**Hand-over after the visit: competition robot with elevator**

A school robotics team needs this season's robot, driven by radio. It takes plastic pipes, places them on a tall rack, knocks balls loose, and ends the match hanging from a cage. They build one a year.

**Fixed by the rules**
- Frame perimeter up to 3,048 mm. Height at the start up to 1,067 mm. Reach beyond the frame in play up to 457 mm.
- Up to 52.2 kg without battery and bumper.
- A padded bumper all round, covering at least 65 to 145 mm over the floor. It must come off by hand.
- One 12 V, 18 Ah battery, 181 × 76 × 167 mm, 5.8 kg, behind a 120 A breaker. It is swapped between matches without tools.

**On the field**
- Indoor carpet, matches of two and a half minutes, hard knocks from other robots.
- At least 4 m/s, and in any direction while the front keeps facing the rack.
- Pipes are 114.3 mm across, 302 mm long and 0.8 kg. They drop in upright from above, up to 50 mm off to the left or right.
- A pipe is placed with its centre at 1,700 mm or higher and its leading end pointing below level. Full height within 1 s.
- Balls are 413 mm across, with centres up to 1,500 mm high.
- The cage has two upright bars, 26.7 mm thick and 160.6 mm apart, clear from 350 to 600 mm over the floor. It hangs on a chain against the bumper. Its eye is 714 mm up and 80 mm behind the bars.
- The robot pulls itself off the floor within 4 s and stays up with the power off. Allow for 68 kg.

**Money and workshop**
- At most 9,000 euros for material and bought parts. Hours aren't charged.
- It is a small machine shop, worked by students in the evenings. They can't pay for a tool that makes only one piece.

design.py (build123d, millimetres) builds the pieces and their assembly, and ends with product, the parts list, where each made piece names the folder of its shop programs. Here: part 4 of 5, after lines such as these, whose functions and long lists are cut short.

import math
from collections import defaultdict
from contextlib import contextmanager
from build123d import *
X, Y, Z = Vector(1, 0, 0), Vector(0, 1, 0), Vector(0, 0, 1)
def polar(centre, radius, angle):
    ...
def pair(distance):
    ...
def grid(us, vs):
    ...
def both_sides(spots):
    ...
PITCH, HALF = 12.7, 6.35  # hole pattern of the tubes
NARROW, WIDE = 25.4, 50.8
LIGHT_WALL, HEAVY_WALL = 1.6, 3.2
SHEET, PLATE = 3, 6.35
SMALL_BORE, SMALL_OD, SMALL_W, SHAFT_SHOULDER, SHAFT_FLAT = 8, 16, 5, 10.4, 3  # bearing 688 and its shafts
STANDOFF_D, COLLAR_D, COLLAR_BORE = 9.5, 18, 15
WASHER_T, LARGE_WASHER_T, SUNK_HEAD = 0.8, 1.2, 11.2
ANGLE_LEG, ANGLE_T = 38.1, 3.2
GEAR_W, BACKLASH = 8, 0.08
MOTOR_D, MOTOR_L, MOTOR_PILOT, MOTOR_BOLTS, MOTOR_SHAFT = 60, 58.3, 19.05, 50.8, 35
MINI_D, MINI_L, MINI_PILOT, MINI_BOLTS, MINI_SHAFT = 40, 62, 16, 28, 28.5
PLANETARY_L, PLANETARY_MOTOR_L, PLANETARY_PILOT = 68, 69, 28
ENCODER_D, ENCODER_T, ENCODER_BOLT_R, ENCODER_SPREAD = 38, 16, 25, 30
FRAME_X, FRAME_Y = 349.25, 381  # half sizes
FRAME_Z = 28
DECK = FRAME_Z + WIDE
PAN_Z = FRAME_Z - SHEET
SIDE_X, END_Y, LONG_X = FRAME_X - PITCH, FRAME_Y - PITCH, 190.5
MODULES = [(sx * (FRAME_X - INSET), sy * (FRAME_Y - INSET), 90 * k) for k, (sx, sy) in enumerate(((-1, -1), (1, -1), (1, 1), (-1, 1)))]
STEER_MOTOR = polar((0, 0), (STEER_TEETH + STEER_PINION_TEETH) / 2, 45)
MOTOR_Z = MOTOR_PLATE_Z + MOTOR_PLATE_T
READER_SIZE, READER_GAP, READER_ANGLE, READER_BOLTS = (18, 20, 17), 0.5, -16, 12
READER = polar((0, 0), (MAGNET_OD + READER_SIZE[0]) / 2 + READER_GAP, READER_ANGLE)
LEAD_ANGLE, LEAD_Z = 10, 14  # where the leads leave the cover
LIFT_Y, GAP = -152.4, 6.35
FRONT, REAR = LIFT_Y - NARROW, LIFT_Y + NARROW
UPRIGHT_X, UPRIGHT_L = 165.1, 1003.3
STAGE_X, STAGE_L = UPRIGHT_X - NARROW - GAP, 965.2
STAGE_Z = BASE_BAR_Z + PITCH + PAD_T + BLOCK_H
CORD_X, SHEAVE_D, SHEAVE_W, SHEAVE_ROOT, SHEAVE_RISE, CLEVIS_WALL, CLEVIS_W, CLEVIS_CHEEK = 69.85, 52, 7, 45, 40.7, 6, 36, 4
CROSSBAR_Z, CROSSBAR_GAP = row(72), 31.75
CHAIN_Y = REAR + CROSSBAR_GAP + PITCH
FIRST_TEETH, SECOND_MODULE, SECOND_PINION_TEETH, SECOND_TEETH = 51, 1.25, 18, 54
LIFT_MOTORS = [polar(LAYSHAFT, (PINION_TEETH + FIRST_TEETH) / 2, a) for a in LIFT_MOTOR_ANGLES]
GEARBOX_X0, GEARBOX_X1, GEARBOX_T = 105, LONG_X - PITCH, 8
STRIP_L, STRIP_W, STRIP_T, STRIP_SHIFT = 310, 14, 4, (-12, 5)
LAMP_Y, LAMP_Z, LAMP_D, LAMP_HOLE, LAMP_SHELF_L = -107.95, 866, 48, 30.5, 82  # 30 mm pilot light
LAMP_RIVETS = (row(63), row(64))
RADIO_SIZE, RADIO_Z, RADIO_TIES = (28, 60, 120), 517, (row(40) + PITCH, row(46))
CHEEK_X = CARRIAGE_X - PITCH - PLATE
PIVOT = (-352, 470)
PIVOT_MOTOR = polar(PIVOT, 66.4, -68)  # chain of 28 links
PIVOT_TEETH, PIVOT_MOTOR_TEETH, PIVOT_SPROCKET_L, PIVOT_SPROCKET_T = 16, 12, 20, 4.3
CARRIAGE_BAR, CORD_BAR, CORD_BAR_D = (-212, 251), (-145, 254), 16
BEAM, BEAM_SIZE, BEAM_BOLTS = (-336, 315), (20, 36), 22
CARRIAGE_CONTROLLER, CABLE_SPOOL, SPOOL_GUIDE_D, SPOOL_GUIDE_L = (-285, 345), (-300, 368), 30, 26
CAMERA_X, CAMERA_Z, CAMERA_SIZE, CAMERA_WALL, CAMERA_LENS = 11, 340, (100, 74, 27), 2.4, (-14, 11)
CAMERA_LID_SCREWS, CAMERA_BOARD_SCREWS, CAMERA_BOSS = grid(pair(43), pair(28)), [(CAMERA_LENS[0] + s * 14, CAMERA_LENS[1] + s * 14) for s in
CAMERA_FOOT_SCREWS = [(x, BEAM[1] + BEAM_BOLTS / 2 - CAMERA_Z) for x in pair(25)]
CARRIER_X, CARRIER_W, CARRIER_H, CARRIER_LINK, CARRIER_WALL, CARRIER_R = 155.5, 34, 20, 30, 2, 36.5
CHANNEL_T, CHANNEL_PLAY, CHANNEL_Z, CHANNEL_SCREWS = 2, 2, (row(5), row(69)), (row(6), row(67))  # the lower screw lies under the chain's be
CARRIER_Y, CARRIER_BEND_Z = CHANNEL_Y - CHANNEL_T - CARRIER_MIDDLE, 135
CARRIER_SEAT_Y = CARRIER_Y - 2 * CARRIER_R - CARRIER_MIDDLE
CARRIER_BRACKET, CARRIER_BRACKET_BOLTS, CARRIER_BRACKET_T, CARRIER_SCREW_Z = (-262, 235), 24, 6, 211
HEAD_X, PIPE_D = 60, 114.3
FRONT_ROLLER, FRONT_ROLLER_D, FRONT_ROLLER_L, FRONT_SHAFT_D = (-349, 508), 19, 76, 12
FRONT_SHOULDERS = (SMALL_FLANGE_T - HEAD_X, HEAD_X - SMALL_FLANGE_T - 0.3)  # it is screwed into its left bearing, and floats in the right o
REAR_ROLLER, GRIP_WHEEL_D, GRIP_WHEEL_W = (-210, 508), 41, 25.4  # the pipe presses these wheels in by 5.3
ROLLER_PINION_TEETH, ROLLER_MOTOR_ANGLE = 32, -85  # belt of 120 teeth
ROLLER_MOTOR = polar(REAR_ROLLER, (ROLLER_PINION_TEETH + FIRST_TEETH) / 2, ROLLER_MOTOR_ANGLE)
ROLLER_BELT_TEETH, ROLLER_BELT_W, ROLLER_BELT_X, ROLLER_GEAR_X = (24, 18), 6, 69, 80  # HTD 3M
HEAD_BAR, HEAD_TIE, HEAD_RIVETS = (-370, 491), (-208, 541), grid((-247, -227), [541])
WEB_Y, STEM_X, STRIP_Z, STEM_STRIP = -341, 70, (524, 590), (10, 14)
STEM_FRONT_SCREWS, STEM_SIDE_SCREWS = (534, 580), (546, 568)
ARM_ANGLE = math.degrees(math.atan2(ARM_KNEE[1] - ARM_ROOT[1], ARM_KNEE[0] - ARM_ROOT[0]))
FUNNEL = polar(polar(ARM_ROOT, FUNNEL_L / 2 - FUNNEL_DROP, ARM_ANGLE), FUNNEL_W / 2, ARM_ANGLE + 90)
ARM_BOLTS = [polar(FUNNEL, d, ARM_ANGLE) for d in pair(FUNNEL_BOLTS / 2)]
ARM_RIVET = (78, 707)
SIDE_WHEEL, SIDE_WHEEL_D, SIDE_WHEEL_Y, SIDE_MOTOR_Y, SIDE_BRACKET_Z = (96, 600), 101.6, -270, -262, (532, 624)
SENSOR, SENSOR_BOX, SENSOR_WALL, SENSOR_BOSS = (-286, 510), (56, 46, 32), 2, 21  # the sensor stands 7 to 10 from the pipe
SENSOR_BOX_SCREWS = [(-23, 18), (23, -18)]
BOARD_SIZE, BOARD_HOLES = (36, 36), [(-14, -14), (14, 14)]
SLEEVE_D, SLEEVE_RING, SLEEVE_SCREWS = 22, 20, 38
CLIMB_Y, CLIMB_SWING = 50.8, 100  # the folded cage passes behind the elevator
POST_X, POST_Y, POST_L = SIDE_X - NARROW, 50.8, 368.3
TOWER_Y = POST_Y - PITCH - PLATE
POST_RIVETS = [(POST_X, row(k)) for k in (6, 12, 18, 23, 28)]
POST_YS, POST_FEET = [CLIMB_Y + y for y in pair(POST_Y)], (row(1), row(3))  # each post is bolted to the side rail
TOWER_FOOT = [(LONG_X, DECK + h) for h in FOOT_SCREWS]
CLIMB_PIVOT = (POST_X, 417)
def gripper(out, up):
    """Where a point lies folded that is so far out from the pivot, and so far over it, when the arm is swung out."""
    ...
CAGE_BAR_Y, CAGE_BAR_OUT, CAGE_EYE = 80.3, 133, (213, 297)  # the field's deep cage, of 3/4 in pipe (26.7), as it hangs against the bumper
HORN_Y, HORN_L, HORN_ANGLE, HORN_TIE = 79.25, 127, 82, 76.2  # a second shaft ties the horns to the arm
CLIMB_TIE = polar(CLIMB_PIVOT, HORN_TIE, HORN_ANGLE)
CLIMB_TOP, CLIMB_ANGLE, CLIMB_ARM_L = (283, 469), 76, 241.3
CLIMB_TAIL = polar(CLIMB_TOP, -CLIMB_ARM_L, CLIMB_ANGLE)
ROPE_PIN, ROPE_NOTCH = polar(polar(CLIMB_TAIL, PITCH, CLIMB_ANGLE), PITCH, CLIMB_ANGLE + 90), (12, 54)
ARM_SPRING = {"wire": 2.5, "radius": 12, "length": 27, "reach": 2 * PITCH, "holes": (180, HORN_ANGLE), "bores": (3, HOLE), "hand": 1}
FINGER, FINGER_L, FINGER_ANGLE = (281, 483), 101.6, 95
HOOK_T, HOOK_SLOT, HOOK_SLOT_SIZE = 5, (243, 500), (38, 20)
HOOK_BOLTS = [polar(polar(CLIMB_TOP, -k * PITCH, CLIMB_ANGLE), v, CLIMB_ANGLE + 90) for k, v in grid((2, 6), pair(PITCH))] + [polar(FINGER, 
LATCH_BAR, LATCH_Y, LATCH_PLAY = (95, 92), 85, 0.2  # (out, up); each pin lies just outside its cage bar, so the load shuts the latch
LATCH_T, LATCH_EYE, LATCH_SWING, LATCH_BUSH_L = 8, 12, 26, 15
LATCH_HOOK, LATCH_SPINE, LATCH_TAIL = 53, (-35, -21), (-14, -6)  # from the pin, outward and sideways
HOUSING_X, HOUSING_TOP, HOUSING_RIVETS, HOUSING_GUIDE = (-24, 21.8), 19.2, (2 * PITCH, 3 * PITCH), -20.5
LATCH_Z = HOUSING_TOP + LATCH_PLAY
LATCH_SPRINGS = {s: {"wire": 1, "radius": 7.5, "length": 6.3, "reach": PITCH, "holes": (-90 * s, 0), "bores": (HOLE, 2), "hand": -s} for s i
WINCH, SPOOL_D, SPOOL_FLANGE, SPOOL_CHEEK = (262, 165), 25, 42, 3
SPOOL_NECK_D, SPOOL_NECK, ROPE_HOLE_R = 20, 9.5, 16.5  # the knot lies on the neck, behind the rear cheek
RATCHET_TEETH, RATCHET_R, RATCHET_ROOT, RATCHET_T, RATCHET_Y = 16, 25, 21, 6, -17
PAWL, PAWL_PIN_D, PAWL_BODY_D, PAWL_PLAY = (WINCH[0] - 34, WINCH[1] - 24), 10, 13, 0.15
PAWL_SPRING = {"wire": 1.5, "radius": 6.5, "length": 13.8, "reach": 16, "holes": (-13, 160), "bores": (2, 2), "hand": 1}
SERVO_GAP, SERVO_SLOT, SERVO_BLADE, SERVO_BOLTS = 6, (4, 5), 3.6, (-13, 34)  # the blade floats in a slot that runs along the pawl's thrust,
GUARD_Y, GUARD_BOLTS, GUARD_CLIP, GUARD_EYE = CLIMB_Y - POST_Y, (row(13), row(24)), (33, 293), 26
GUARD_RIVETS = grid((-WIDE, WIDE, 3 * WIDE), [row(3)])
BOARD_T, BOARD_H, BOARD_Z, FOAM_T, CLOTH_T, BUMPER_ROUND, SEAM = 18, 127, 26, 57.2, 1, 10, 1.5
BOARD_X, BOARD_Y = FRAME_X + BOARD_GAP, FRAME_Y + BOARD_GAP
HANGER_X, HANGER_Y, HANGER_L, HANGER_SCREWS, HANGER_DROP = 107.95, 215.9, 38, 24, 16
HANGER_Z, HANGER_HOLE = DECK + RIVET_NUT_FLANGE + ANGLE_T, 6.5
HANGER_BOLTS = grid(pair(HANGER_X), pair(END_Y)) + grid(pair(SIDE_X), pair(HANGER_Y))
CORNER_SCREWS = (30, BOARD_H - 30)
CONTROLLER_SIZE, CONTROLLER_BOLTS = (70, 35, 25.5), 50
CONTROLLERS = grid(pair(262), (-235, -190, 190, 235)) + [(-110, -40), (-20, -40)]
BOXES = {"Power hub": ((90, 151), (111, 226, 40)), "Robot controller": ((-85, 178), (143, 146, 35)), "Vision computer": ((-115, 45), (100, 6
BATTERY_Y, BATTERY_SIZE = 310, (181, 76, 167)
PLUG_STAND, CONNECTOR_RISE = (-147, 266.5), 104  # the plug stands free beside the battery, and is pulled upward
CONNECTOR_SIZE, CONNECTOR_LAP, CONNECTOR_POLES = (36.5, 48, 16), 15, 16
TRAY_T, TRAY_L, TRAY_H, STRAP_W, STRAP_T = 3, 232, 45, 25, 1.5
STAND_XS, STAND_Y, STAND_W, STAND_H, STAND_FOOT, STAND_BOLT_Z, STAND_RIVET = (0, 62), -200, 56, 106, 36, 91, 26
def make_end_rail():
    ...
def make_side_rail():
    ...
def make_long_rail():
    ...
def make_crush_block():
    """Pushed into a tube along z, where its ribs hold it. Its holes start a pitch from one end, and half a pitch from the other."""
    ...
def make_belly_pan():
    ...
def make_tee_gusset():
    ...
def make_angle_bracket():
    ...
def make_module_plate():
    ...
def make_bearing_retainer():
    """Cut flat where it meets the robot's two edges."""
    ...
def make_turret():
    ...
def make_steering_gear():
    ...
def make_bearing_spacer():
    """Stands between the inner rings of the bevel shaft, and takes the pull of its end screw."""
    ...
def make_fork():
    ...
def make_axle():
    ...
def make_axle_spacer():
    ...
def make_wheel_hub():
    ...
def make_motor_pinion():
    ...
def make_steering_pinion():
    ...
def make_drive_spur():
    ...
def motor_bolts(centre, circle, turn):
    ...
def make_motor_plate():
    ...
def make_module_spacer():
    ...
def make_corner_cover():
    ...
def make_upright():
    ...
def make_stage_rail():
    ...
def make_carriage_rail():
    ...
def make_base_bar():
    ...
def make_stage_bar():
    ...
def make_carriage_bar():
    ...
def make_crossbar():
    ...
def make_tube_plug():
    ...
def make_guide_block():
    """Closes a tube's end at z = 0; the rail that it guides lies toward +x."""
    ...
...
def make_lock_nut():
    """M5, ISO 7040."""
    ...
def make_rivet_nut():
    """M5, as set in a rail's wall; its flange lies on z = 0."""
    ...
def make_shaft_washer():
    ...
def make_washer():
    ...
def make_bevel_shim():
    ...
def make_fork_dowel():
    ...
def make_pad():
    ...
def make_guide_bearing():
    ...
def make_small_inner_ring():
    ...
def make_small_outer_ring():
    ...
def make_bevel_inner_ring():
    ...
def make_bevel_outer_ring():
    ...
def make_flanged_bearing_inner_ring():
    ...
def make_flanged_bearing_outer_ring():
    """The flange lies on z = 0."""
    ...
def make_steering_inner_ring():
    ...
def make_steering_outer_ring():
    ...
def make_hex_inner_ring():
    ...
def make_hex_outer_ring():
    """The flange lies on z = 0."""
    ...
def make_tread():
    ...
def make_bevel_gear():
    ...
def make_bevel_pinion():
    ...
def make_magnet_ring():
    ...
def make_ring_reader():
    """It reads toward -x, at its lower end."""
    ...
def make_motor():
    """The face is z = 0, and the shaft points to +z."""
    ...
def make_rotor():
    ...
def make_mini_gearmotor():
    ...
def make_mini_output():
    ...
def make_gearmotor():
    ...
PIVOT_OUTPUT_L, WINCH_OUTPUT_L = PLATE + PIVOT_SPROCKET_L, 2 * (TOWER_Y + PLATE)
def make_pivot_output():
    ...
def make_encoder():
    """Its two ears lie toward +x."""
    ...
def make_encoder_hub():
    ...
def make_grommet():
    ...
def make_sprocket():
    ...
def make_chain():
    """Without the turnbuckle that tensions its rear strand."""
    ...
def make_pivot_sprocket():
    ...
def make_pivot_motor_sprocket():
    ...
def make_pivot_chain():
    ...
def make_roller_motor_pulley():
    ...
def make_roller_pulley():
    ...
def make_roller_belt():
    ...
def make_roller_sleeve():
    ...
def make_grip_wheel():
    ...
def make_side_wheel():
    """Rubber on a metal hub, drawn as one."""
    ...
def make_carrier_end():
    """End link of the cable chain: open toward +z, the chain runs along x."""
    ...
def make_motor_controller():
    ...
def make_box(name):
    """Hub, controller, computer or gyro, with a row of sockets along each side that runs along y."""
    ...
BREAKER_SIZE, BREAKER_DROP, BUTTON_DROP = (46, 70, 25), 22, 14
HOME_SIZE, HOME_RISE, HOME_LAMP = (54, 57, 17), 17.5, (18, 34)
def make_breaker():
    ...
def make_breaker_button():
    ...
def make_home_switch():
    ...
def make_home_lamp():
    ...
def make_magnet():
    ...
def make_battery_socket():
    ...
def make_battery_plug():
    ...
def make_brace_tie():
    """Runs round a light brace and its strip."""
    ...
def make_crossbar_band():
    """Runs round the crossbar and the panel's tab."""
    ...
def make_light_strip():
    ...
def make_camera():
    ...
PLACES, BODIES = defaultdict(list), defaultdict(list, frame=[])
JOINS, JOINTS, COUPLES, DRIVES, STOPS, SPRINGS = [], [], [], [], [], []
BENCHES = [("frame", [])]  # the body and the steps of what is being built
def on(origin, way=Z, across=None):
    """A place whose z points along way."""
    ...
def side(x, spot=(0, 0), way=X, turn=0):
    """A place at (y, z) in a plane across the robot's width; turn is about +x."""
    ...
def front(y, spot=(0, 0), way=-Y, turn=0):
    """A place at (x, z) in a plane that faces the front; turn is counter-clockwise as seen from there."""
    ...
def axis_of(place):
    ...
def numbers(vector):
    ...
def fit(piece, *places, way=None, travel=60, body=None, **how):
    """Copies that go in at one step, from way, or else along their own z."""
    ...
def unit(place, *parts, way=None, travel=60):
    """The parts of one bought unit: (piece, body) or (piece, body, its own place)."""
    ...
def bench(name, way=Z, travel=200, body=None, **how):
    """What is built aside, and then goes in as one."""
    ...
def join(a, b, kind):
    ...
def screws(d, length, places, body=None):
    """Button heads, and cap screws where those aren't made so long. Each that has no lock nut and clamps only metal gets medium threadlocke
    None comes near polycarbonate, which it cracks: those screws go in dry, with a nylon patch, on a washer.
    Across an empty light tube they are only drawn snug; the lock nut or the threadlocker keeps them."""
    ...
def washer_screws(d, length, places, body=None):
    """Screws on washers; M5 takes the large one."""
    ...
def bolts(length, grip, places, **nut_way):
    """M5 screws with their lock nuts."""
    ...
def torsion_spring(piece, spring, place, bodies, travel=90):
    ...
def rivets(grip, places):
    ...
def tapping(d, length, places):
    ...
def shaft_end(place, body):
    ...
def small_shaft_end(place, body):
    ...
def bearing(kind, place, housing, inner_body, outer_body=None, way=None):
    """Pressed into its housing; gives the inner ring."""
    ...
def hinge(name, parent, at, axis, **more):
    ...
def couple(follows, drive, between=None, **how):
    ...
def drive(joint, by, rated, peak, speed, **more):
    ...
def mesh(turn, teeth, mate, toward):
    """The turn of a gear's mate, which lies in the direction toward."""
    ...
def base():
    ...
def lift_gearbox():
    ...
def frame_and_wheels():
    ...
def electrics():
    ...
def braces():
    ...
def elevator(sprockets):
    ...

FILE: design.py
def head():
    hinge("pivot", "carriage", (0, *PIVOT), X, range=[0, 130])
    rear, slim, motor = hinge("rollers", "pivot", (0, *REAR_ROLLER), X), hinge("front roller", "pivot", (0, *FRONT_ROLLER), X), hinge("roller output", "pivot", (HEAD_X, *ROLLER_MOTOR), X)
    spinner = hinge("side wheel", "pivot", (SIDE_WHEEL[0], SIDE_MOTOR_Y, SIDE_WHEEL[1]), Y)
    outer, spin = HEAD_X + PLATE, mesh(0, FIRST_TEETH, ROLLER_PINION_TEETH, ROLLER_MOTOR_ANGLE)
    with bench("head", Z, 80, "pivot"):
        right = fit("Head plate", side(HEAD_X))
        bearing("Hex bearing", side(HEAD_X, REAR_ROLLER, -X), right, rear)
        bearing("Flanged bearing", side(HEAD_X, FRONT_ROLLER, -X), right, slim)
        gearmotor = unit(side(HEAD_X, ROLLER_MOTOR), ("Roller gearmotor", None), ("Roller output", motor, side(HEAD_X, ROLLER_MOTOR, turn=spin)), way=-X)
        screws(4, 12, [side(outer, h) for h in motor_bolts(ROLLER_MOTOR, MINI_BOLTS, 0)])
        with bench("front roller", -X, 30, slim):
            shaft = fit("Front shaft", side(0, FRONT_ROLLER))
            join(fit("Roller sleeve", side(-FRONT_ROLLER_L / 2, FRONT_ROLLER), travel=120), shaft, "glue")
        fit("Rear shaft", side(-outer, REAR_ROLLER), way=-X, body=rear)
        fit("Roller spacer", side(1.5 * GRIP_WHEEL_W, REAR_ROLLER), way=-X, travel=130, body=rear)
        for k in (0.5, -0.5, -1.5):
            fit("Grip wheel", side(k * GRIP_WHEEL_W, REAR_ROLLER), way=-X, travel=110, body=rear)
        fit("Roller spacer", side(-1.5 * GRIP_WHEEL_W, REAR_ROLLER, -X), body=rear)
        fit("Head bar", side(0, HEAD_BAR, turn=90), way=-X)
        fit("Head tie", side(-HEAD_X, HEAD_TIE), way=-X)
        with bench("head side", -X, 20):
            left = fit("Left head plate", side(-outer))
            bearing("Hex bearing", side(-HEAD_X, REAR_ROLLER), left, rear)
            bearing("Flanged bearing", side(-HEAD_X, FRONT_ROLLER), left, slim)
            fit("Grommet", side(-outer, ROLLER_MOTOR), way=-X, travel=12)
            box = side(-outer - SENSOR_BOX[2], SENSOR)
            with bench("sensor box", -X, 20):
                fit("Sensor box", box)
                fit("Sensor board", box * Pos(0, 0, SENSOR_WALL + SENSOR_BOSS))
                tapping(2.9, 9.5, [box * Pos(*h, SENSOR_WALL + SENSOR_BOSS + 1.6) for h in BOARD_HOLES])
                ring = box * Rot(Y=180)
                fit("Sleeve ring", ring)
                tapping(2.9, 9.5, [ring * Pos(u, 0, 3) for u in pair(SLEEVE_SCREWS / 2)])
            tapping(2.9, 16, [box * Pos(*h, SENSOR_BOX[2] + PLATE) for h in SENSOR_BOX_SCREWS])
        screws(5, 16, [side(s * outer, h, X * s) for s, h in grid((-1, 1), (HEAD_TIE, HEAD_BAR))])
        shaft_end(side(-outer, REAR_ROLLER, -X), rear)
        small_shaft_end(side(FRONT_SHOULDERS[0] - SMALL_W, FRONT_ROLLER, -X), slim)
        pulleys = [join(fit("Roller motor pulley", side(ROLLER_BELT_X, ROLLER_MOTOR, turn=spin), body=motor), gearmotor[1], "glue"), fit("Roller pulley", side(ROLLER_BELT_X, FRONT_ROLLER), body=slim)]
        small_shaft_end(side(ROLLER_BELT_X + pulley_width(3, ROLLER_BELT_W), FRONT_ROLLER), slim)
        strap = fit("Roller belt", side(ROLLER_BELT_X + 1.9), in_place="wound")  # an endless belt, slid on together with its pulleys
        pinion = join(fit("Roller pinion", side(ROLLER_GEAR_X, ROLLER_MOTOR, turn=spin), body=motor), gearmotor[1], "glue")
        fit("Roller gear spacer", side(outer, REAR_ROLLER), body=rear)
        gear = fit("First gear", side(ROLLER_GEAR_X, REAR_ROLLER), body=rear)
        shaft_end(side(ROLLER_GEAR_X + GEAR_W, REAR_ROLLER), rear)
        with bench("side wheel", Z, 110):
            fit("Side bracket", Pos(outer, SIDE_MOTOR_Y - ANGLE_T, sum(SIDE_BRACKET_Z) / 2))
            wheel_motor = unit(front(SIDE_MOTOR_Y, SIDE_WHEEL, turn=90), ("Side gearmotor", None), ("Side output", spinner), way=Y)
            screws(4, 10, [front(SIDE_MOTOR_Y - ANGLE_T, h) for h in motor_bolts(SIDE_WHEEL, MINI_BOLTS, 90)])
            join(fit("Side wheel", front(SIDE_WHEEL_Y, SIDE_WHEEL, turn=90), body=spinner), wheel_motor[1], "glue")
        rivets(ANGLE_T + PLATE, [side(outer + ANGLE_T, h) for h in HEAD_RIVETS])
        strip_x, strip_y = HEAD_X - STEM_STRIP[0] / 2, WEB_Y + STEM_STRIP[1] / 2
        fit("Stem strip", *[Pos(x, strip_y, sum(STRIP_Z) / 2) for x in pair(strip_x)])
        screws(4, 16, [side(s * outer, (strip_y, z), X * s) for s, z in grid((-1, 1), STEM_SIDE_SCREWS)])
        with bench("funnel", -Y, 40):
            fit("Web", front(WEB_Y))
            arms = fit("Ball arm", on((0, WEB_Y, 0), Y, -X), front(WEB_Y + SHEET), way=Y)
            fit("Funnel strip", *[front(WEB_Y + SHEET, (s * FUNNEL[0], FUNNEL[1]), Y, 180 + s * ARM_ANGLE) for s in (-1, 1)])
            tapping(4.2, 19, [front(WEB_Y - SHEET, h) for h in both_sides(ARM_BOLTS)])
            rivets(2 * SHEET, [front(WEB_Y - SHEET, h) for h in both_sides([ARM_RIVET])])
            for spot, turn in (((-173, 812), -60), ((-112, 750), -45)):
                join(fit("Grip pad", front(WEB_Y + SHEET, spot, Y, turn)), arms[0], "glue")
        screws(4, 16, [front(WEB_Y - SHEET, h) for h in grid(pair(strip_x), STEM_FRONT_SCREWS)])
    couple(motor, rear, [pinion, gear], ratio=-FIRST_TEETH / ROLLER_PINION_TEETH)
    couple(slim, motor, pulleys[::-1], belt=strap)
    STOPS.append({"joint": "pivot", "at": 0, "between": [left, "Pivot stop-1"]})
    drive(rear, gearmotor, 1, 3, 10300)  # 4 x 1.59 to 1
    drive(spinner, wheel_motor, 2, 7, 4100)  # 16 to 1


def pivot_drive():
    """Hangs the head between the carriage plates."""
    outer, output = CHEEK_X + PLATE, hinge("pivot output", "carriage", (CHEEK_X, *PIVOT_MOTOR), X)
    BENCHES.append(("carriage", BENCHES[-1][1]))
    head()
    fit("Pivot spacer", *[side(s * (HEAD_X + PLATE), PIVOT, X * s) for s in (-1, 1)], way=-Y, body="pivot")
    fit("Pivot shaft", side(-outer - ENCODER_T, PIVOT), travel=240, body="pivot")
    unit(side(-outer, PIVOT, -X, -60), ("Encoder", None), ("Encoder hub", "pivot"), travel=20)
    screws(4, 10, [side(-outer - 4, h, -X) for h in encoder_bolts(PIVOT, -60)])
    shaft_end(side(-outer - ENCODER_T, PIVOT, -X), "pivot")
    middle = outer + PIVOT_SPROCKET_L / 2
    sprockets = [fit("Pivot motor sprocket", side(middle, PIVOT_MOTOR), body=output), fit("Pivot sprocket", side(middle, PIVOT), body="pivot")]
    for spot, body in ((PIVOT_MOTOR, output), (PIVOT, "pivot")):
        shaft_end(side(CHEEK_X + PIVOT_OUTPUT_L, spot), body)
    couple(output, "pivot", sprockets, belt=fit("Pivot chain", side(middle), in_place="wound"))
    drive("pivot", ["Pivot gearmotor-1", "Pivot output-1"], 10, 30, 180)  # 45 x 1.33 to 1, held to this by the controller's limits

    # camera, cable guide and the bracket of the cable chain
    box = front(BEAM[0] - BEAM_SIZE[0] / 2, (CAMERA_X, CAMERA_Z))
    fit("Camera housing", box)
    tapping(4.2, 16, [box * Pos(*h, CAMERA_WALL) for h in CAMERA_FOOT_SCREWS])
    fit("Camera", box * Pos(*CAMERA_LENS, CAMERA_WALL + CAMERA_BOSS))
    tapping(2.9, 9.5, [box * Pos(*h, CAMERA_WALL + CAMERA_BOSS + 1.6) for h in CAMERA_BOARD_SCREWS])
    fit("Camera lid", box * Pos(0, 0, CAMERA_SIZE[2]))
    tapping(2.9, 9.5, [box * Pos(*h, CAMERA_SIZE[2] + SHEET) for h in CAMERA_LID_SCREWS])
    fit("Cable spool", side(outer, CABLE_SPOOL))
    screws(5, 30, [side(outer + SPOOL_GUIDE_L - 2, CABLE_SPOOL)])
    fit("Carrier bracket", Pos(outer, *CARRIER_BRACKET), way=X, travel=10)
    screws(5, 12, [side(outer + CARRIER_BRACKET_T, h) for h in motor_bolts(CARRIER_BRACKET, CARRIER_BRACKET_BOLTS, 90)])
    fit("Carrier end", front(CARRIER_SEAT_Y, (CARRIER_X, CARRIER_SCREW_Z), Y, 90), way=Z)
    bolts(16, CARRIER_WALL + CARRIER_BRACKET_T, [front(CARRIER_SEAT_Y + CARRIER_WALL, (UPRIGHT_X, CARRIER_SCREW_Z), Y)])
    BENCHES.pop()


def tower(y, *place):
    """A place in a plane so far behind the climber's middle."""
    return front(CLIMB_Y + y, *place)


def climber():
    arm = hinge("climber", "frame", tower(0, CLIMB_PIVOT).position, Y, range=[0, CLIMB_SWING], after={"pawl": 15})
    winch, catch = hinge("winch", "frame", tower(0, WINCH).position, Y), hinge("pawl", "frame", tower(0, PAWL).position, Y, range=[0, 15])
    outer, cheek, end = TOWER_Y + PLATE, PITCH + HOOK_T, HORN_Y + PITCH

    def tower_side(s, piece):
        wall = fit(piece, tower(s * (TOWER_Y + PLATE / 2) + PLATE / 2))
        fit("Climber post", on((POST_X, CLIMB_Y + s * POST_Y, FRAME_Z), -X, Z), way=Y * s)
        rivets(PLATE + LIGHT_WALL, [tower(s * TOWER_Y, h, Y * -s) for h in POST_RIVETS])
        bearing("Hex bearing", tower(s * TOWER_Y, CLIMB_PIVOT, Y * -s, HORN_ANGLE), wall, arm)
        return wall

    with bench("climber", Z, 220):
        tower_side(1, "Rear tower plate")
        fit("Tower foot", Pos(LONG_X, CLIMB_Y, DECK), way=-Y)
        screws(5, 14, [tower(outer, h, Y) for h in TOWER_FOOT])
        gearmotor = unit(tower(outer, WINCH, -Y, 90), ("Winch gearmotor", None), ("Winch output", winch, tower(outer, WINCH)), way=Y, travel=90)
        screws(5, 16, [tower(TOWER_Y, h) for h in motor_bolts(WINCH, MOTOR_BOLTS, 90)])
        fit("Spool", tower(RATCHET_Y + RATCHET_T, WINCH, Y), way=-Y, travel=80, body=winch)
        ratchet = fit("Ratchet", tower(RATCHET_Y + RATCHET_T, WINCH), body=winch)
        fit("Ratchet spacer", tower(RATCHET_Y, WINCH), body=winch)
        with bench("pawl", -Y, 20, catch):
            pin = fit("Pawl pin", tower(RATCHET_Y + RATCHET_T, PAWL))
            pawl = join(fit("Pawl", tower(RATCHET_Y + RATCHET_T, PAWL)), pin, "press")
        torsion_spring("Pawl spring", PAWL_SPRING, tower((RATCHET_Y - TOWER_Y) / 2, PAWL), (catch, "frame"))
        fit("Climber shaft", tower(end, CLIMB_PIVOT, -Y, HORN_ANGLE), travel=70, body=arm)
        fit("Climber spacer", tower(cheek, CLIMB_PIVOT, Y), way=-Y, travel=130, body=arm)
        with bench("climber arm", -Y, 130, arm):
            fit("Climber arm", tail := tower(0, CLIMB_TAIL, -Y, CLIMB_ANGLE))
            fit("Rope thimble", tower(PITCH - HEAVY_WALL - 0.2, ROPE_PIN), way=-Plane(tail).x_dir, travel=20)
            bolts(35, NARROW, [tower(-PITCH, ROPE_PIN)])
            fit("Hook plate", tower(-PITCH))
            fit("Finger", tower(0, FINGER, -Y, FINGER_ANGLE), way=Y)
            fit("Hook plate", tower(cheek), way=Y)
            bolts(45, 2 * cheek, [tower(-cheek, h) for h in HOOK_BOLTS])
            fit("Latch bar", latch_place(-LATCH_Y - PITCH) * Rot(Z=90), way=-Y, travel=130)
            for s in (-1, 1):
                latch(s)
        fit("Climber spacer", tower(-cheek, CLIMB_PIVOT), travel=80, body=arm)
        with bench("tower front", -Y, 70):
            bearing("Hex bearing", tower(-TOWER_Y, WINCH, Y), tower_side(-1, "Front tower plate"), winch)
            fit("Servo spacer", *[tower(-outer, h) for h in servo_bolts()])
            servo = unit(tower(-outer - SERVO_GAP, PAWL, Y, 90), ("Servo", None), ("Servo spline", catch, tower(-outer - SERVO_GAP, PAWL, Y)), way=-Y)
            washer_screws(4, 20, [tower(-TOWER_Y, h, Y) for h in servo_bolts()])
        washer_screws(5, 16, [tower(-outer, h) for h in TOWER_FOOT])
        shaft_end(tower(-outer, WINCH), winch)
        unit(tower(outer, CLIMB_PIVOT, Y, 180), ("Encoder", None), ("Encoder hub", arm, tower(outer, CLIMB_PIVOT, Y, HORN_ANGLE)))
        screws(4, 10, [tower(outer + 4, h, Y) for h in encoder_bolts(CLIMB_PIVOT, 180)])
        fit("Climber spacer", tower(outer + ENCODER_T, CLIMB_PIVOT, Y), body=arm)
        fit("Spring collar", tower(-outer, CLIMB_PIVOT), body=arm)
        torsion_spring("Arm spring", ARM_SPRING, tower((PITCH - HORN_Y - outer) / 2, CLIMB_PIVOT), ("frame", arm))
        fit("Climber shaft", tower(end, CLIMB_TIE, -Y, HORN_ANGLE), travel=120, body=arm)
        for s in (-1, 1):
            fit("Tie spacer", tower(s * cheek, CLIMB_TIE, Y * s), travel=80, body=arm)
            place = tower(s * HORN_Y, polar(CLIMB_PIVOT, -PITCH, HORN_ANGLE), -Y, HORN_ANGLE)
            horn = fit("Horn", place, way=Y * s, body=arm)
            join(fit("Tube cap", place * Pos(HORN_L, 0) * Rot(Y=90), body=arm), horn, "press")
            for spot in (CLIMB_PIVOT, CLIMB_TIE):
                shaft_end(tower(s * end, spot, Y * s), arm)
    for y in POST_YS:
        bolts(60, WIDE, [side(FRAME_X, (y, z)) for z in POST_FEET], path=[[-30, 0, 0], [0, -80 - y, 0], [0, 0, 700]])
    screws(5, 65, [on((LONG_X, CLIMB_Y + y, PAN_Z), -Z) for y in pair(PITCH)])
    couple(winch, arm, ratio=11.3, cable=True)  # the mean: the rope's lever on the arm runs from 115 to 190 mm
    drive(arm, gearmotor, 240, 300, 30)  # 100 to 1, then rope on the arm's tail, with the current limited; the rope only folds it, and its spring swings it out
    drive(catch, servo, 0.8, 2, 300)  # it only lifts the pawl: switched off, it gives way to the pawl's spring
    STOPS.append({"joint": catch, "at": 0, "between": [pawl, ratchet]})


def latch_place(y):
    """On the latch bar's middle line: x runs outward, and z up the cage's bars."""
    return tower(y, gripper(*LATCH_BAR), Y, CLIMB_SWING) * Rot(X=90)


def latch(s):
    """The front (-1) or rear (1) latch; a hand pushes it open after the climb."""
    pin, name = latch_place(s * LATCH_Y), "rear latch" if s > 0 else "front latch"
    at, up = lambda z: pin * Pos(0, 0, z), axis_of(pin)
    body = hinge(name, "climber", at(LATCH_Z + LATCH_T / 2).position, up * -s, range=[0, LATCH_SWING])
    housing = fit("Rear latch housing" if s > 0 else "Latch housing", pin, way=Y * s, travel=85)
    rivets(2 * HEAVY_WALL, [pin * on((0, -s * y, -PITCH - HEAVY_WALL), -Z) for y in HOUSING_RIVETS])
    fit("Latch bush", at(PITCH), travel=20)
    torsion_spring("Rear latch spring" if s > 0 else "Latch spring", LATCH_SPRINGS[s], at((PITCH + LATCH_Z) / 2), ("climber", body), 25)
    hook = fit("Latch", at(LATCH_Z) if s > 0 else at(LATCH_Z + LATCH_T) * Rot(X=180), way=up, travel=15, body=body)
    fit("Shaft washer", at(PITCH + LATCH_BUSH_L), travel=6)
    bolts(50, NARROW + LATCH_BUSH_L + LARGE_WASHER_T, [at(PITCH + LATCH_BUSH_L + LARGE_WASHER_T)])
    STOPS.extend({"joint": body, "at": angle, "between": [hook, housing]} for angle in (0, LATCH_SWING))


def cage_loads(weight):
    """The robot hangs from the cage's eye: each latch is pulled outward, and each horn pushed in."""
    turn, outward = math.radians(CLIMB_SWING), Plane(latch_place(0)).x_dir
    horn_out, horn_up = polar((0, 0), HORN_L - PITCH, HORN_ANGLE - CLIMB_SWING)
    latch_up, pull = LATCH_BAR[1] + LATCH_Z + LATCH_T / 2, weight * math.sin(turn)
    moment = pull * (CAGE_EYE[1] - horn_up) - weight * math.cos(turn) * (CAGE_EYE[0] - CAGE_BAR_OUT)
    each = moment / (latch_up - horn_up) / 2
    loads = [{"joint": "climber", "newton_metres": round(weight * (CLIMB_PIVOT[0] - gripper(*CAGE_EYE)[0]) / 1000)}]
    for n, s in ((1, -1), (2, 1)):
        loads.append({"on": f"Latch-{n}", "newtons": round(each), "way": numbers(outward), "at": numbers(tower(s * CAGE_BAR_Y, gripper(LATCH_BAR[0] + LATCH_HOOK, latch_up)).position)})
        loads.append({"on": f"Horn-{n}", "newtons": round(each - pull / 2), "way": numbers(-outward), "at": numbers(tower(s * HORN_Y, gripper(horn_out, horn_up)).position)})
    return loads


def fittings():
    for s in (-1, 1):
        outer = s * (UPRIGHT_X + PITCH)
        fit("Lamp shelf", on((outer, LAMP_Y, LAMP_Z), Y * s, X * s), way=X * s)
        rivets(ANGLE_T + LIGHT_WALL, [side(outer + s * ANGLE_T, (LIFT_Y + PITCH, z), X * s) for z in LAMP_RIVETS])
        place = Pos(outer + s * NARROW, LAMP_Y, LAMP_Z)
        join(*unit(place, ("Lamp base", None), ("Lamp lens", None, place * Pos(0, 0, 21)), travel=40), "glue")  # the lens comes screwed to its base
        fit("Lamp nut", place * on((0, 0, -ANGLE_T), -Z), travel=25)
    radio = fit("Radio", Pos(-UPRIGHT_X - PITCH - RADIO_SIZE[0] / 2, LIFT_Y, RADIO_Z), way=-X)
    for z in RADIO_TIES:
        tie = fit("Radio tie", Pos(-UPRIGHT_X, LIFT_Y, z - 1.5), in_place="tied")
        join(tie, radio, "tie")
        join(tie, "Upright-1", "tie")
    fit("Guard spacer", *[side(POST_X + PITCH, (GUARD_Y, z)) for z in GUARD_BOLTS])
    fit("Right guard", side(FRAME_X - SHEET))
    fit("Shaft washer", *[side(FRAME_X, (GUARD_Y, z)) for z in GUARD_BOLTS], travel=6)
    bolts(60, WIDE + LARGE_WASHER_T, [side(FRAME_X + LARGE_WASHER_T, (GUARD_Y, z)) for z in GUARD_BOLTS])
    wall = NARROW + SHEET - FRAME_X
    fit("Left guard", side(wall - SHEET), way=Z)
    rivets(SHEET + HEAVY_WALL, [side(wall, h) for h in GUARD_RIVETS])
    fit("Guard clip", side(wall, GUARD_CLIP, turn=90))
    tapping(4.2, 16, [side(wall - SHEET, GUARD_CLIP, -X)])
    battery = fit("Battery", Pos(0, BATTERY_Y, FRAME_Z + TRAY_T))
    join(fit("Battery strap", front(BATTERY_Y + STRAP_W / 2), in_place="tied"), battery, "tie")


def bumper():
    """Each half is lowered over the corner covers, and held by four wing screws."""
    for name, s in (("front", -1), ("rear", 1)):
        half, way_in = Pos(0, 0, BOARD_Z) * Rot(Z=90 + 90 * s), [[0, 0, 110], [0, 520 * s, 0]]
        hangers = [half * on((x, CLOTH_T - BOARD_Y, HANGER_Z - BOARD_Z), -X, Y) for x in pair(HANGER_X)] + [half * on((s * (BOARD_X - CLOTH_T), -HANGER_Y, HANGER_Z - BOARD_Z), Y * -s, X * -s) for s in (-1, 1)]
        with bench(f"{name} bumper", path=way_in):
            end = fit("End board", half * front(-BOARD_Y))
            sides = fit("Side board", *[half * side(x, (-BOARD_Y, 0)) for x in pair(BOARD_X + BOARD_T / 2)], way=Z)
            fit("Wood screw 4x40", *[half * front(-BOARD_Y - BOARD_T, h) for h in grid(pair(BOARD_X + BOARD_T / 2), CORNER_SCREWS)])
            pads = [join(fit("End foam", half * front(-BOARD_Y - BOARD_T, (0, BOARD_H / 2))), end, "glue")]
            for s, board in zip((-1, 1), sides):
                join(board, end, "glue")
                pads.append(join(fit("Side foam", half * side(s * (BOARD_X + BOARD_T), (-BOARD_Y - BOARD_T, BOARD_H / 2), X * s)), board, "glue"))
            cover = join(fit("Bumper cover", half, travel=140), end, "glue")  # the cloth is sewn from panels and stapled to the boards
            join(fit("Bumper sole", half * Pos(0, 0, -CLOTH_T), way=-Z), cover, "sew")
            fit("Bumper hanger", *hangers, way=Z)
            fit("Wood screw 4x16", *[h * on((ANGLE_T, HANGER_DROP, z), X) for h in hangers for z in pair(HANGER_SCREWS / 2)], travel=20)
    for s in (-1, 1):
        fit("Wing screw", *[Pos(x, y, HANGER_Z) * Rot(Z=90 * (abs(x) == SIDE_X)) for x, y in HANGER_BOLTS if y * s > 0], path=[[0, 0, 125], [0, 300 * s, 0]])


def assemble():
    base()
    sprockets = lift_gearbox()
    frame_and_wheels()
    electrics()
    braces()
    elevator(sprockets)
    pivot_drive()
    climber()
    fittings()
    bumper()


def copies(name, shape):
    return [shape.moved(place) for place in PLACES[name]]


# ---------------------------------------------------------------- cords and leads
RED, BLACK, YELLOW, BLUE, WHITE = "#b81c1c plastic", "black plastic", "#d8b818 plastic", "#1c3cb8 plastic", "#c4c4cc plastic"
CORD_D, ROPE_D = 3, 4
BAY_X, OVER_RAIL = LONG_X + 24, DECK + 11  # leads cross a long rail and run along its outer face
BEHIND_PANEL = CHAIN_Y + 27
CABLES = []


def lead(d, finish, *route, shift=(0, 0, 0), bend=None):
    """A cable along corner points, with round bends; a name in the route is the body of the points after it."""
    body, corners, through = "frame", [], []
    for item in route:
        if isinstance(item, str):
            body = item
        else:
            corners.append((body, Vector(item)))
    for k, (body, at) in enumerate(corners):
        inner = 0 < k < len(corners) - 1
        for other, sign in ((k - 1, -1), (k + 1, 1)):
            if 0 <= other < len(corners):
                run = corners[other][1] - at
                way = run.normalized()
                aside = way * (min(bend or 3.5 * d, 0.49 * run.length) if inner else -way.dot(Vector(shift)))
                through.append([body, numbers(at + shift + aside), numbers(way * sign)])
    CABLES.append({"d": d, "finish": finish, "through": through})


def beside(shift, *route):
    """A lead's own place in a bundle."""
    return [item if isinstance(item, str) else Vector(item) + shift for item in route]


def branch(*route, d=3.4, can=True):
    """A fused pair from the hub, with the CAN pair beside it."""
    k = 0.6 * d
    for size, finish, shift in ((d, RED, (k, k, k)), (d, BLACK, (-k, -k, -k)), (2.4, YELLOW, (k, -k, 0)))[:2 + can]:
        lead(size, finish, *route, shift=shift)


def socket(box, column, place, height):
    """From a socket in the top of an electronics box straight up."""
    (x, y), (w, _, h) = BOXES[box]
    spot = x + column * (w - 22) / 2, y + 18 * place
    return [(*spot, FRAME_Z + h - 4), (*spot, height)]


def hub(column, place, height=OVER_RAIL):
    return socket("Power hub", column, place, height)


def control(column, place, height=OVER_RAIL + 10):
    return socket("Robot controller", column, place, height)


def into_bay(start, x, z):
    """On over the long rail, and down beside it."""
    _, y, height = start[-1]
    return [*start, (x, y, height), (x, y, z)]


def cords():
    """Each lift cord has a stopper knot at both ends of its clamp, and is drawn tight by a hitch on the cord bar; the knots are left out."""
    r = (SHEAVE_ROOT + CORD_D) / 2
    ahead, behind = REAR + CLEVIS_WALL - r, REAR + CLEVIS_WALL + r
    low, high = STAGE_Z + PITCH + SHEAVE_RISE - r, STAGE_Z + STAGE_L - PITCH - SHEAVE_RISE + r
    for x in pair(CORD_X):
        for s, turn in ((1, high), (-1, low)):
            lead(CORD_D, "#2a6cb0 plastic", (x, behind, CROSSBAR_Z), "stage", (x, behind, turn), (x, ahead, turn), "carriage", (x, ahead, CORD_BAR[1] + s * (CORD_BAR_D / 2 - 2)), bend=r)
    wraps = [(x, CLIMB_Y + (ROPE_D + 0.1) * k / 6 - 6, z) for k in range(33) for x, z in [polar(WINCH, (SPOOL_D + ROPE_D) / 2 / math.cos(math.pi / 6), 180 + 60 * k)]]  # over two turns stay on the spool
    eye_x, eye_z = polar(ROPE_PIN, STANDOFF_D / 2, -70)  # the spliced eye round the thimble and the knot behind the spool are left out
    knot = [(WINCH[0] + r, CLIMB_Y + y, WINCH[1]) for r, y in ((ROPE_HOLE_R, 16), (ROPE_HOLE_R, 23), ((SPOOL_NECK_D + ROPE_D) / 2, 28))]
    lead(ROPE_D, WHITE, "climber", (eye_x, CLIMB_Y, eye_z), "frame", *wraps, "winch", *knot)


def mains():
    post_x, post_y, top = BATTERY_SIZE[0] / 2 - 12, BATTERY_Y - BATTERY_SIZE[1] / 2 + 12, FRAME_Z + TRAY_T + BATTERY_SIZE[2]
    stud_y, stud_z = STAND_Y - SHEET - BREAKER_SIZE[2] - 10, FRAME_Z + STAND_BOLT_Z - BREAKER_DROP - 22
    near, far = (STAND_XS[1] + d for d in pair(PITCH))
    (plus, minus), y = [PLUG_STAND[0] + d for d in pair(CONNECTOR_POLES / 2)], PLUG_STAND[1] - CONNECTOR_SIZE[2] / 2
    socket_z, plug_z = (FRAME_Z + CONNECTOR_RISE + d for d in pair(CONNECTOR_SIZE[1] - CONNECTOR_LAP / 2))
    for finish, x, pole, rise in ((RED, post_x, plus, 72), (BLACK, -post_x, minus, 52)):
        lead(8, finish, (x, post_y, top), (x, post_y, top + rise), (pole, y, top + rise), (pole, y, plug_z))
    lead(8, RED, (plus, y, socket_z), (plus, y, 35), (18, y, 35), (18, 110, 35), (29, 40, 35), (29, -62, 33), (96, -100, 33), (96, -262, 33), (far, -275, stud_z), (far, stud_y, stud_z))
    lead(8, RED, (near, stud_y, stud_z), (near, -295, stud_z), (97, -280, 42), (97, -92, 42), (40, -60, 42), (40, -20, 56), (40, 38, 56))
    lead(8, BLACK, (minus, y, socket_z), (minus, y, 44), (2, y, 44), (2, 125, 44), (2, 70, 56), (34.5, 70, 56))


def base_leads():
    top, inboard = FRAME_Z + CONTROLLER_SIZE[2], CONTROLLERS[-3][0] - CONTROLLER_SIZE[0] / 2
    outboard = inboard + CONTROLLER_SIZE[0] - 7
    for s in (-1, 1):
        for place, y in ((2, 190), (5, 235)):
            branch(*hub(s, place), (s * (inboard + 7), y, OVER_RAIL), (s * (inboard + 7), y, top))
        for place, y, z in ((-1, -235, 35), (-2, -190, 45)):
            branch(*into_bay(hub(s, place), s * BAY_X, z), (s * BAY_X, y, z), (s * inboard, y, z))
        end = Vector(s * 305.2, FRONT - STRIP_T + 0.5, 142)
        branch(*into_bay(hub(s, -3), s * BAY_X, 54), (s * BAY_X, -210, 54), (s * BAY_X, -210, 122), (s * 311, FRONT - 10, 122), end, d=2, can=False)
        branch(*into_bay(control(s, -3 * (s < 0)), s * (BAY_X - 2), 72), (s * (BAY_X - 2), -85, 72), (s * 200, -85, 140), *[(s * 172, -100, z) for z in (200, 790)], (s * 200, LAMP_Y + 4, 810), (s * 200, LAMP_Y + 4, LAMP_Z - 24), d=2, can=False)
    for x, y, turn in MODULES:
        at = lambda spot, z: (Pos(x, y) * Rot(Z=turn) * Pos(*spot, z)).position
        down = lambda place, inward: [(math.copysign(outboard, x), math.copysign(place, y) + inward, z) for z in (100, top)]
        round_nose, z = [at((88, 70), 112)] * (turn % 180 == 0), MOTOR_Z + LEAD_Z
        lead(7, BLACK, at(polar((0, 0), MOTOR_D / 2, LEAD_ANGLE), z), at(polar((0, 0), 80, LEAD_ANGLE), z), *round_nose, *down(235, 0))
        lead(5, BLACK, at(polar(STEER_MOTOR, MINI_D / 2, 45), z), at(polar(STEER_MOTOR, 55, 45), z), *down(190, 6))
        lead(3, WHITE, at(polar(READER, READER_SIZE[0] / 2, READER_ANGLE), 106), at((85, -20), 106), *[p - 9 * Z for p in round_nose], *down(190, -6))
    for (x, y), motor, place in zip(CONTROLLERS[:-3:-1], LIFT_MOTORS, (-5, -4)):
        branch(*hub(-1, place, 86), (x - 28, y + 40, 86), (x - 28, y, 86), (x - 28, y, top))
        lead(7, BLACK, (x + 28, y, top), (x + 28, y, motor[1] + 20), (x + 36, motor[0], motor[1] + 20), (GEARBOX_X0 - MOTOR_L, motor[0], motor[1] + 20))
    rear = CLIMB_Y + TOWER_Y + PLATE
    motor_end, servo_end = rear + PLANETARY_L + PLANETARY_MOTOR_L, 2 * CLIMB_Y - rear - SERVO_GAP - 38
    branch(*hub(1, 3, WINCH[1]), (WINCH[0], motor_end + 30, WINCH[1]), (WINCH[0], motor_end - 0.5, WINCH[1]))
    branch(*hub(-1, 3, 82), *control(1, 2, 82)[::-1], d=2.4)
    branch(*hub(-1, 0, 76), *socket("Vision computer", 1, -0.5, 76)[::-1], d=2.4, can=False)
    branch(*hub(-1, 1, 110), *socket("Gyro", 1, 0, 110)[::-1], d=2)
    lead(5, BLUE, *control(-1, -2, 80), *socket("Vision computer", -1, 0.5, 80)[::-1])
    lead(3, WHITE, *control(1, -3, 78), (-45, 92, 78), (-45, 92, 34), (-45, 0, 34), (-65, -15, 34), (-65, -100, 34), (0, STAND_Y + 9, 34), (0, STAND_Y + 9, FRAME_Z + STAND_BOLT_Z + HOME_RISE - HOME_SIZE[1] / 2))
    lead(3, WHITE, *control(1, -1, 106), (205, 140, 106), (205, rear + 8, 200), (250, rear + 8, CLIMB_PIVOT[1]), (CLIMB_PIVOT[0] - ENCODER_D / 2, rear + 8, CLIMB_PIVOT[1]))
    lead(3, BLACK, *control(1, 1, 96), (PAWL[0], 110, 96), (PAWL[0], 110, 76), (PAWL[0], servo_end - 25, 76), (PAWL[0], servo_end - 25, PAWL[1] + 10), (PAWL[0], servo_end, PAWL[1] + 10))
    radio, eye = -UPRIGHT_X - PITCH - RADIO_SIZE[0] / 2, NARROW + SHEET + GUARD_EYE - FRAME_X
    for finish, source, k in ((WHITE, control(-1, -1, 115), 2), (RED, hub(-1, 4, 125), -2)):
        way = [(-235, -120, 492), (-268, -70, 440), (eye, GUARD_CLIP[0] - 35, GUARD_CLIP[1]), (eye, GUARD_CLIP[0] + 35, GUARD_CLIP[1]), (-240, 150, 115)]
        lead(4.5, finish, (radio, LIFT_Y - 9 * k, RADIO_Z + 8), (radio, LIFT_Y - 9 * k, RADIO_Z - 22), *way, *source[::-1], shift=(k, 0, k))

def moving_leads():
    """Up the right upright, through the cable chain, and on through the sleeve to the head."""
    back, ahead, bottom = CARRIER_Y, CARRIER_Y - 2 * CARRIER_R, CARRIER_BEND_Z - CARRIER_R
    hanging = ["stage", (CARRIER_X, back, bottom), (CARRIER_X, ahead, bottom), "carriage"]
    for x in pair(CARRIER_W / 4):  # the chain's two sides, without their links
        lead(CARRIER_W / 2, "#18182a plastic", (CARRIER_X, back, CHANNEL_SCREWS[1] - CARRIER_LINK / 2), *hanging, (CARRIER_X, ahead, CARRIER_SCREW_Z - CARRIER_LINK / 2), shift=(x, 0, 0), bend=CARRIER_R)
    window, face, (y, z) = 297, CHEEK_X - CONTROLLER_SIZE[2], CARRIAGE_CONTROLLER
    motor = lambda x: [(x, ahead + 20, window), (x, ahead + 20, PIVOT_MOTOR[1]), (x, PIVOT_MOTOR[0] + MOTOR_D / 2 - 1, PIVOT_MOTOR[1])]
    controller = lambda s: [(s * 25, y + 27, window), (s * 25, y + 27, z), (s * face, y + 27, z)]
    camera = [(CAMERA_X - 22, y - 20, window), (CAMERA_X - 22, y - 20, CAMERA_Z + 5), (CAMERA_X - 22, BEAM[0] - BEAM_SIZE[0] / 2 - CAMERA_WALL - CAMERA_BOSS, CAMERA_Z + 5)]
    outside = [(200, -100, 470), (182, -166, 540), (182, -166, 790), (182, -164, 860)]
    for d, finish, start, loop_x, loop_z, shift, end in (
            (7, RED, hub(1, 0), 228, 925, (-10, 3, -3), motor(-30)), (5.5, RED, hub(1, 1), 204, 1000, (-4.5, -3, 3), controller(-1)), (5.5, RED, hub(1, 4), 212, 940, (1, 3, -3), controller(1)),
            (4, YELLOW, control(1, -2, 112), 210, 955, (5.5, -3, -2), motor(-20)), (4.5, BLUE, socket("Vision computer", 1, 0.5, 118), 186, 975, (10, 2, 3), camera)):
        rising = [(222, 145, OVER_RAIL + 2), (222, 145, 63), (222, -100, 63), (222, -100, 160)]
        rising += outside if finish == BLUE else [(UPRIGHT_X, BEHIND_PANEL, 230), (UPRIGHT_X, BEHIND_PANEL, 840), (loop_x, BEHIND_PANEL, 890), (loop_x, -75, loop_z)]
        over = [(loop_x, -185, loop_z), (CARRIER_X, back, loop_z + 10)]
        lead(d, finish, *start, *beside(shift, *rising, *over, *hanging, (CARRIER_X, ahead, 255), (115, ahead, window), (65, ahead, window)), *end, bend=CARRIER_R)
    lead(24, YELLOW, "carriage", (132, ahead, 278), (113, ahead, 291))  # the wrap round the plugs at the chain's end
    for s in (-1, 1):
        lead(2.4, YELLOW, (s * face, y + 27, z + 10), (s * 40, y + 27, z + 10), (s * 8 - 20, y + 27, PIVOT_MOTOR[1] + 10), (s * 8 - 20, PIVOT_MOTOR[0] + MOTOR_D / 2 - 2, PIVOT_MOTOR[1] + 10))
    ring_x, (ring_y, ring_z) = -HEAD_X - PLATE - SENSOR_BOX[2] - SLEEVE_RING, SENSOR
    start, bow = (-104, -290, 335), [(-104, -290, 350), (-200, -212, 386), "pivot", (ring_x, ring_y, 478)]  # the bow is the slack for the pivot's whole range
    lead(SLEEVE_D, "#1440b0 fabric", "carriage", start, *bow, (ring_x, ring_y, ring_z + 12), bend=36)
    board = ring_x + SLEEVE_RING + SENSOR_WALL + SENSOR_BOSS + 3
    for d, s, shift, end in (
            (6, 1, (3, 4, 0), [(ring_x, ring_y, 550), (-110, ROLLER_MOTOR[0], 550), (-110, *ROLLER_MOTOR), (HEAD_X - MINI_L, *ROLLER_MOTOR)]),
            (6, -1, (-4, 0, 0), [(ring_x, ring_y, 560), (-90, -205, 560), (-50, -205, 556), (48, -205, 556), (52, -207, SIDE_WHEEL[1]), (SIDE_WHEEL[0] - MINI_D / 2 + 2.5, -207, SIDE_WHEEL[1])]),
            (3, -1, (2, -3, 0), [(ring_x, ring_y, 552), (board, ring_y, 552), (board, ring_y, ring_z + 14)])):
        leaving = [(s * face, y - 24, z - d), (s * 38, y - 24, z - d), (s * 38, -290, window + 12), (-104, -290, window + 12)]
        lead(d, BLACK, "carriage", *leaving[:2], *beside(shift, *leaving[2:], *bow, end[0]), *end[1:], bend=36)
    x = -CHEEK_X - PLATE - ENCODER_T / 2
    lead(3, WHITE, "carriage", (x, *polar(PIVOT, ENCODER_D / 2, -130)), (x, -372, 430), (x, -330, 370), (x, y - 20, 284), (-45, y - 20, 284), (-45, y - 30, z + 8), (-face, y - 30, z + 8))


def cables():
    cords()
    mains()
    base_leads()
    moving_leads()
    return CABLES


if __name__ == "__main__":
    assemble()
    assembly = Compound(children=[
        *copies("Belly pan", make_belly_pan()),  # Belly pan
        *copies("Long rail", make_long_rail()),  # Long rail
        *copies("Upright", make_upright()),  # Upright
        *copies("Crush block", make_crush_block()),  # Crush block
        *copies("Base bar", make_base_bar()),  # Base bar
        *copies("Tube plug", make_tube_plug()),  # Tube plug
        *copies("Lock nut", make_lock_nut()),  # Lock nut
        *copies("Stop pad", make_pad()),  # Stop pad
        *copies("Gearbox motor plate", make_gearbox_motor_plate()),  # Gearbox motor plate
        *copies("Hex bearing outer ring", make_hex_outer_ring()),  # Hex bearing outer ring
        *copies("Hex bearing inner ring", make_hex_inner_ring()),  # Hex bearing inner ring
        *copies("Gearbox post", make_gearbox_post()),  # Gearbox post
        *copies("Layshaft", make_layshaft()),  # Layshaft
        *copies("First gear", make_first_gear()),  # First gear
        *copies("Motor", make_motor()),  # Motor
        *copies("Rotor", make_rotor()),  # Rotor
        *copies("Motor pinion", make_motor_pinion()),  # Motor pinion
        *copies("Layshaft spacer", make_layshaft_spacer()),  # Layshaft spacer
        *copies("Second pinion", make_second_pinion()),  # Second pinion
        *copies("Drive shaft", make_drive_shaft()),  # Drive shaft
        *copies("Sprocket", make_sprocket()),  # Sprocket
        *copies("Set screw", make_set_screw()),  # Set screw
        *copies("Sprocket spacer", make_sprocket_spacer()),  # Sprocket spacer
        *copies("Second gear", make_second_gear()),  # Second gear
        *copies("Gearbox rail plate", make_gearbox_rail_plate()),  # Gearbox rail plate
        *copies("Shaft spacer", make_shaft_spacer()),  # Shaft spacer
        *copies("Shaft plate", make_shaft_plate()),  # Shaft plate
        *copies("End rail", make_end_rail()),  # End rail
        *copies("Side rail", make_side_rail()),  # Side rail
        *copies("Rivet nut", make_rivet_nut()),  # Rivet nut
        *copies("Tee gusset", make_tee_gusset()),  # Tee gusset
        *copies("Module plate", make_module_plate()),  # Module plate
        *copies("Steering bearing outer ring", make_steering_outer_ring()),  # Steering bearing outer ring
        *copies("Steering bearing inner ring", make_steering_inner_ring()),  # Steering bearing inner ring
        *copies("Bearing retainer", make_bearing_retainer()),  # Bearing retainer
        *copies("Turret", make_turret()),  # Turret
        *copies("Fork dowel", make_fork_dowel()),  # Fork dowel
        *copies("Steering gear", make_steering_gear()),  # Steering gear
        *copies("Magnet ring", make_magnet_ring()),  # Magnet ring
        *copies("Bearing 698 outer ring", make_bevel_outer_ring()),  # Bearing 698 outer ring
        *copies("Bearing 698 inner ring", make_bevel_inner_ring()),  # Bearing 698 inner ring
        *copies("Bearing spacer", make_bearing_spacer()),  # Bearing spacer
        *copies("Bevel shim", make_bevel_shim()),  # Bevel shim
        *copies("Bearing 688 outer ring", make_small_outer_ring()),  # Bearing 688 outer ring
        *copies("Bearing 688 inner ring", make_small_inner_ring()),  # Bearing 688 inner ring
        *copies("Bevel pinion", make_bevel_pinion()),  # Bevel pinion
        *copies("Fork", make_fork()),  # Fork
        *copies("Drive spur", make_drive_spur()),  # Drive spur
        *copies("Washer", make_washer()),  # Washer
        *copies("Wheel hub", make_wheel_hub()),  # Wheel hub
        *copies("Tread", make_tread()),  # Tread
        *copies("Bevel gear", make_bevel_gear()),  # Bevel gear
        *copies("Axle spacer", make_axle_spacer()),  # Axle spacer
        *copies("Axle", make_axle()),  # Axle
        *copies("Module spacer", make_module_spacer()),  # Module spacer
        *copies("Motor plate", make_motor_plate()),  # Motor plate
        *copies("Ring reader", make_ring_reader()),  # Ring reader
        *copies("Steering gearmotor", make_mini_gearmotor()),  # Steering gearmotor
        *copies("Steering output", make_mini_output()),  # Steering output
        *copies("Steering pinion", make_steering_pinion()),  # Steering pinion
        *copies("Corner cover", make_corner_cover()),  # Corner cover
        *copies("Power hub", make_box("Power hub")),  # Power hub
        *copies("Robot controller", make_box("Robot controller")),  # Robot controller
        *copies("Vision computer", make_box("Vision computer")),  # Vision computer
        *copies("Gyro", make_box("Gyro")),  # Gyro
        *copies("Motor controller", make_motor_controller()),  # Motor controller
        *copies("Plug stand", make_plug_stand()),  # Plug stand
        *copies("Battery socket", make_battery_socket()),  # Battery socket
        *copies("Battery plug", make_battery_plug()),  # Battery plug
        *copies("Battery tray", make_battery_tray()),  # Battery tray
        *copies("Battery chock", make_battery_chock()),  # Battery chock
        *copies("Stand", make_stand()),  # Stand
        *copies("Home switch", make_home_switch()),  # Home switch
        *copies("Home lamp", make_home_lamp()),  # Home lamp
        *copies("Main breaker", make_breaker()),  # Main breaker
        *copies("Breaker button", make_breaker_button()),  # Breaker button
        *copies("Strut", make_strut()),  # Strut
        *copies("Strut gusset", make_strut_gusset()),  # Strut gusset
        *copies("Angle bracket", make_angle_bracket()),  # Angle bracket
        *copies("Light brace", make_light_brace()),  # Light brace
        *copies("Light strip", make_light_strip()),  # Light strip
        *copies("Brace tie", make_brace_tie()),  # Brace tie
        *copies("Carriage bar", make_carriage_bar()),  # Carriage bar
        *copies("Carriage plate", make_carriage_plate()),  # Carriage plate
        *copies("Pivot stop", make_pivot_stop()),  # Pivot stop
        *copies("Carriage rail", make_carriage_rail()),  # Carriage rail
        *copies("Guide block", make_guide_block()),  # Guide block
        *copies("Guide bearing", make_guide_bearing()),  # Guide bearing
        *copies("Guide spacer", make_guide_spacer()),  # Guide spacer
        *copies("Pivot gearmotor", make_gearmotor()),  # Pivot gearmotor
        *copies("Pivot output", make_pivot_output()),  # Pivot output
        *copies("Cord bar", make_cord_bar()),  # Cord bar
        *copies("Camera beam", make_camera_beam()),  # Camera beam
        *copies("Stage rail", make_stage_rail()),  # Stage rail
        *copies("Stage bar", make_stage_bar()),  # Stage bar
        *copies("Home magnet", make_magnet()),  # Home magnet
        *copies("Lower clevis", make_clevis()),  # Lower clevis
        *copies("Sheave", make_sheave()),  # Sheave
        *copies("Sheave bush", make_sheave_bush()),  # Sheave bush
        *copies("Upper clevis", make_clevis()),  # Upper clevis
        *copies("Comb", make_comb()),  # Comb
        *copies("Comb cap", make_comb_cap()),  # Comb cap
        *copies("Carrier post", make_carrier_post()),  # Carrier post
        *copies("Crossbar", make_crossbar()),  # Crossbar
        *copies("Cord clamp", make_cord_clamp()),  # Cord clamp
        *copies("Stop rod", make_stop_rod()),  # Stop rod
        *copies("Panel post", make_panel_post()),  # Panel post
        *copies("Back panel", make_back_panel()),  # Back panel
        *copies("Crossbar band", make_crossbar_band()),  # Crossbar band
        *copies("Carrier guide", make_carrier_guide()),  # Carrier guide
        *copies("Carrier end", make_carrier_end()),  # Carrier end
        *copies("Top shaft", make_top_shaft()),  # Top shaft
        *copies("Top spacer", make_top_spacer()),  # Top spacer
        *copies("Top plate", make_top_plate()),  # Top plate
        *copies("Shaft washer", make_shaft_washer()),  # Shaft washer
        *copies("Chain", make_chain()),  # Chain
        *copies("Head plate", make_head_plate()),  # Head plate
        *copies("Left head plate", make_left_head_plate()),  # Left head plate
        *copies("Flanged bearing outer ring", make_flanged_bearing_outer_ring()),  # Flanged bearing outer ring
        *copies("Flanged bearing inner ring", make_flanged_bearing_inner_ring()),  # Flanged bearing inner ring
        *copies("Roller gearmotor", make_mini_gearmotor()),  # Roller gearmotor
        *copies("Roller output", make_mini_output()),  # Roller output
        *copies("Front shaft", make_front_shaft()),  # Front shaft
        *copies("Roller sleeve", make_roller_sleeve()),  # Roller sleeve
        *copies("Rear shaft", make_rear_shaft()),  # Rear shaft
        *copies("Roller spacer", make_roller_spacer()),  # Roller spacer
        *copies("Grip wheel", make_grip_wheel()),  # Grip wheel
        *copies("Head bar", make_head_bar()),  # Head bar
        *copies("Head tie", make_head_tie()),  # Head tie
        *copies("Grommet", make_grommet()),  # Grommet
        *copies("Sensor box", make_sensor_box()),  # Sensor box
        *copies("Sensor board", make_sensor_board()),  # Sensor board
        *copies("Sleeve ring", make_sleeve_ring()),  # Sleeve ring
        *copies("Roller motor pulley", make_roller_motor_pulley()),  # Roller motor pulley
        *copies("Roller pulley", make_roller_pulley()),  # Roller pulley
        *copies("Roller belt", make_roller_belt()),  # Roller belt
        *copies("Roller pinion", make_roller_pinion()),  # Roller pinion
        *copies("Roller gear spacer", make_roller_gear_spacer()),  # Roller gear spacer
        *copies("Side bracket", make_side_bracket()),  # Side bracket
        *copies("Side gearmotor", make_mini_gearmotor()),  # Side gearmotor
        *copies("Side output", make_mini_output()),  # Side output
        *copies("Side wheel", make_side_wheel()),  # Side wheel
        *copies("Stem strip", make_stem_strip()),  # Stem strip
        *copies("Web", make_web()),  # Web
        *copies("Ball arm", make_ball_arm()),  # Ball arm
        *copies("Funnel strip", make_funnel_strip()),  # Funnel strip
        *copies("Grip pad", make_grip_pad()),  # Grip pad
        *copies("Pivot spacer", make_pivot_spacer()),  # Pivot spacer
        *copies("Pivot shaft", make_pivot_shaft()),  # Pivot shaft
        *copies("Encoder", make_encoder()),  # Encoder
        *copies("Encoder hub", make_encoder_hub()),  # Encoder hub
        *copies("Pivot motor sprocket", make_pivot_motor_sprocket()),  # Pivot motor sprocket
        *copies("Pivot sprocket", make_pivot_sprocket()),  # Pivot sprocket
        *copies("Pivot chain", make_pivot_chain()),  # Pivot chain
        *copies("Camera housing", make_camera_housing()),  # Camera housing
        *copies("Camera", make_camera()),  # Camera
        *copies("Camera lid", make_camera_lid()),  # Camera lid
        *copies("Cable spool", make_cable_spool()),  # Cable spool
        *copies("Carrier bracket", make_carrier_bracket()),  # Carrier bracket
        *copies("Rear tower plate", make_rear_tower_plate()),  # Rear tower plate
        *copies("Climber post", make_climber_post()),  # Climber post
        *copies("Tower foot", make_tower_foot()),  # Tower foot
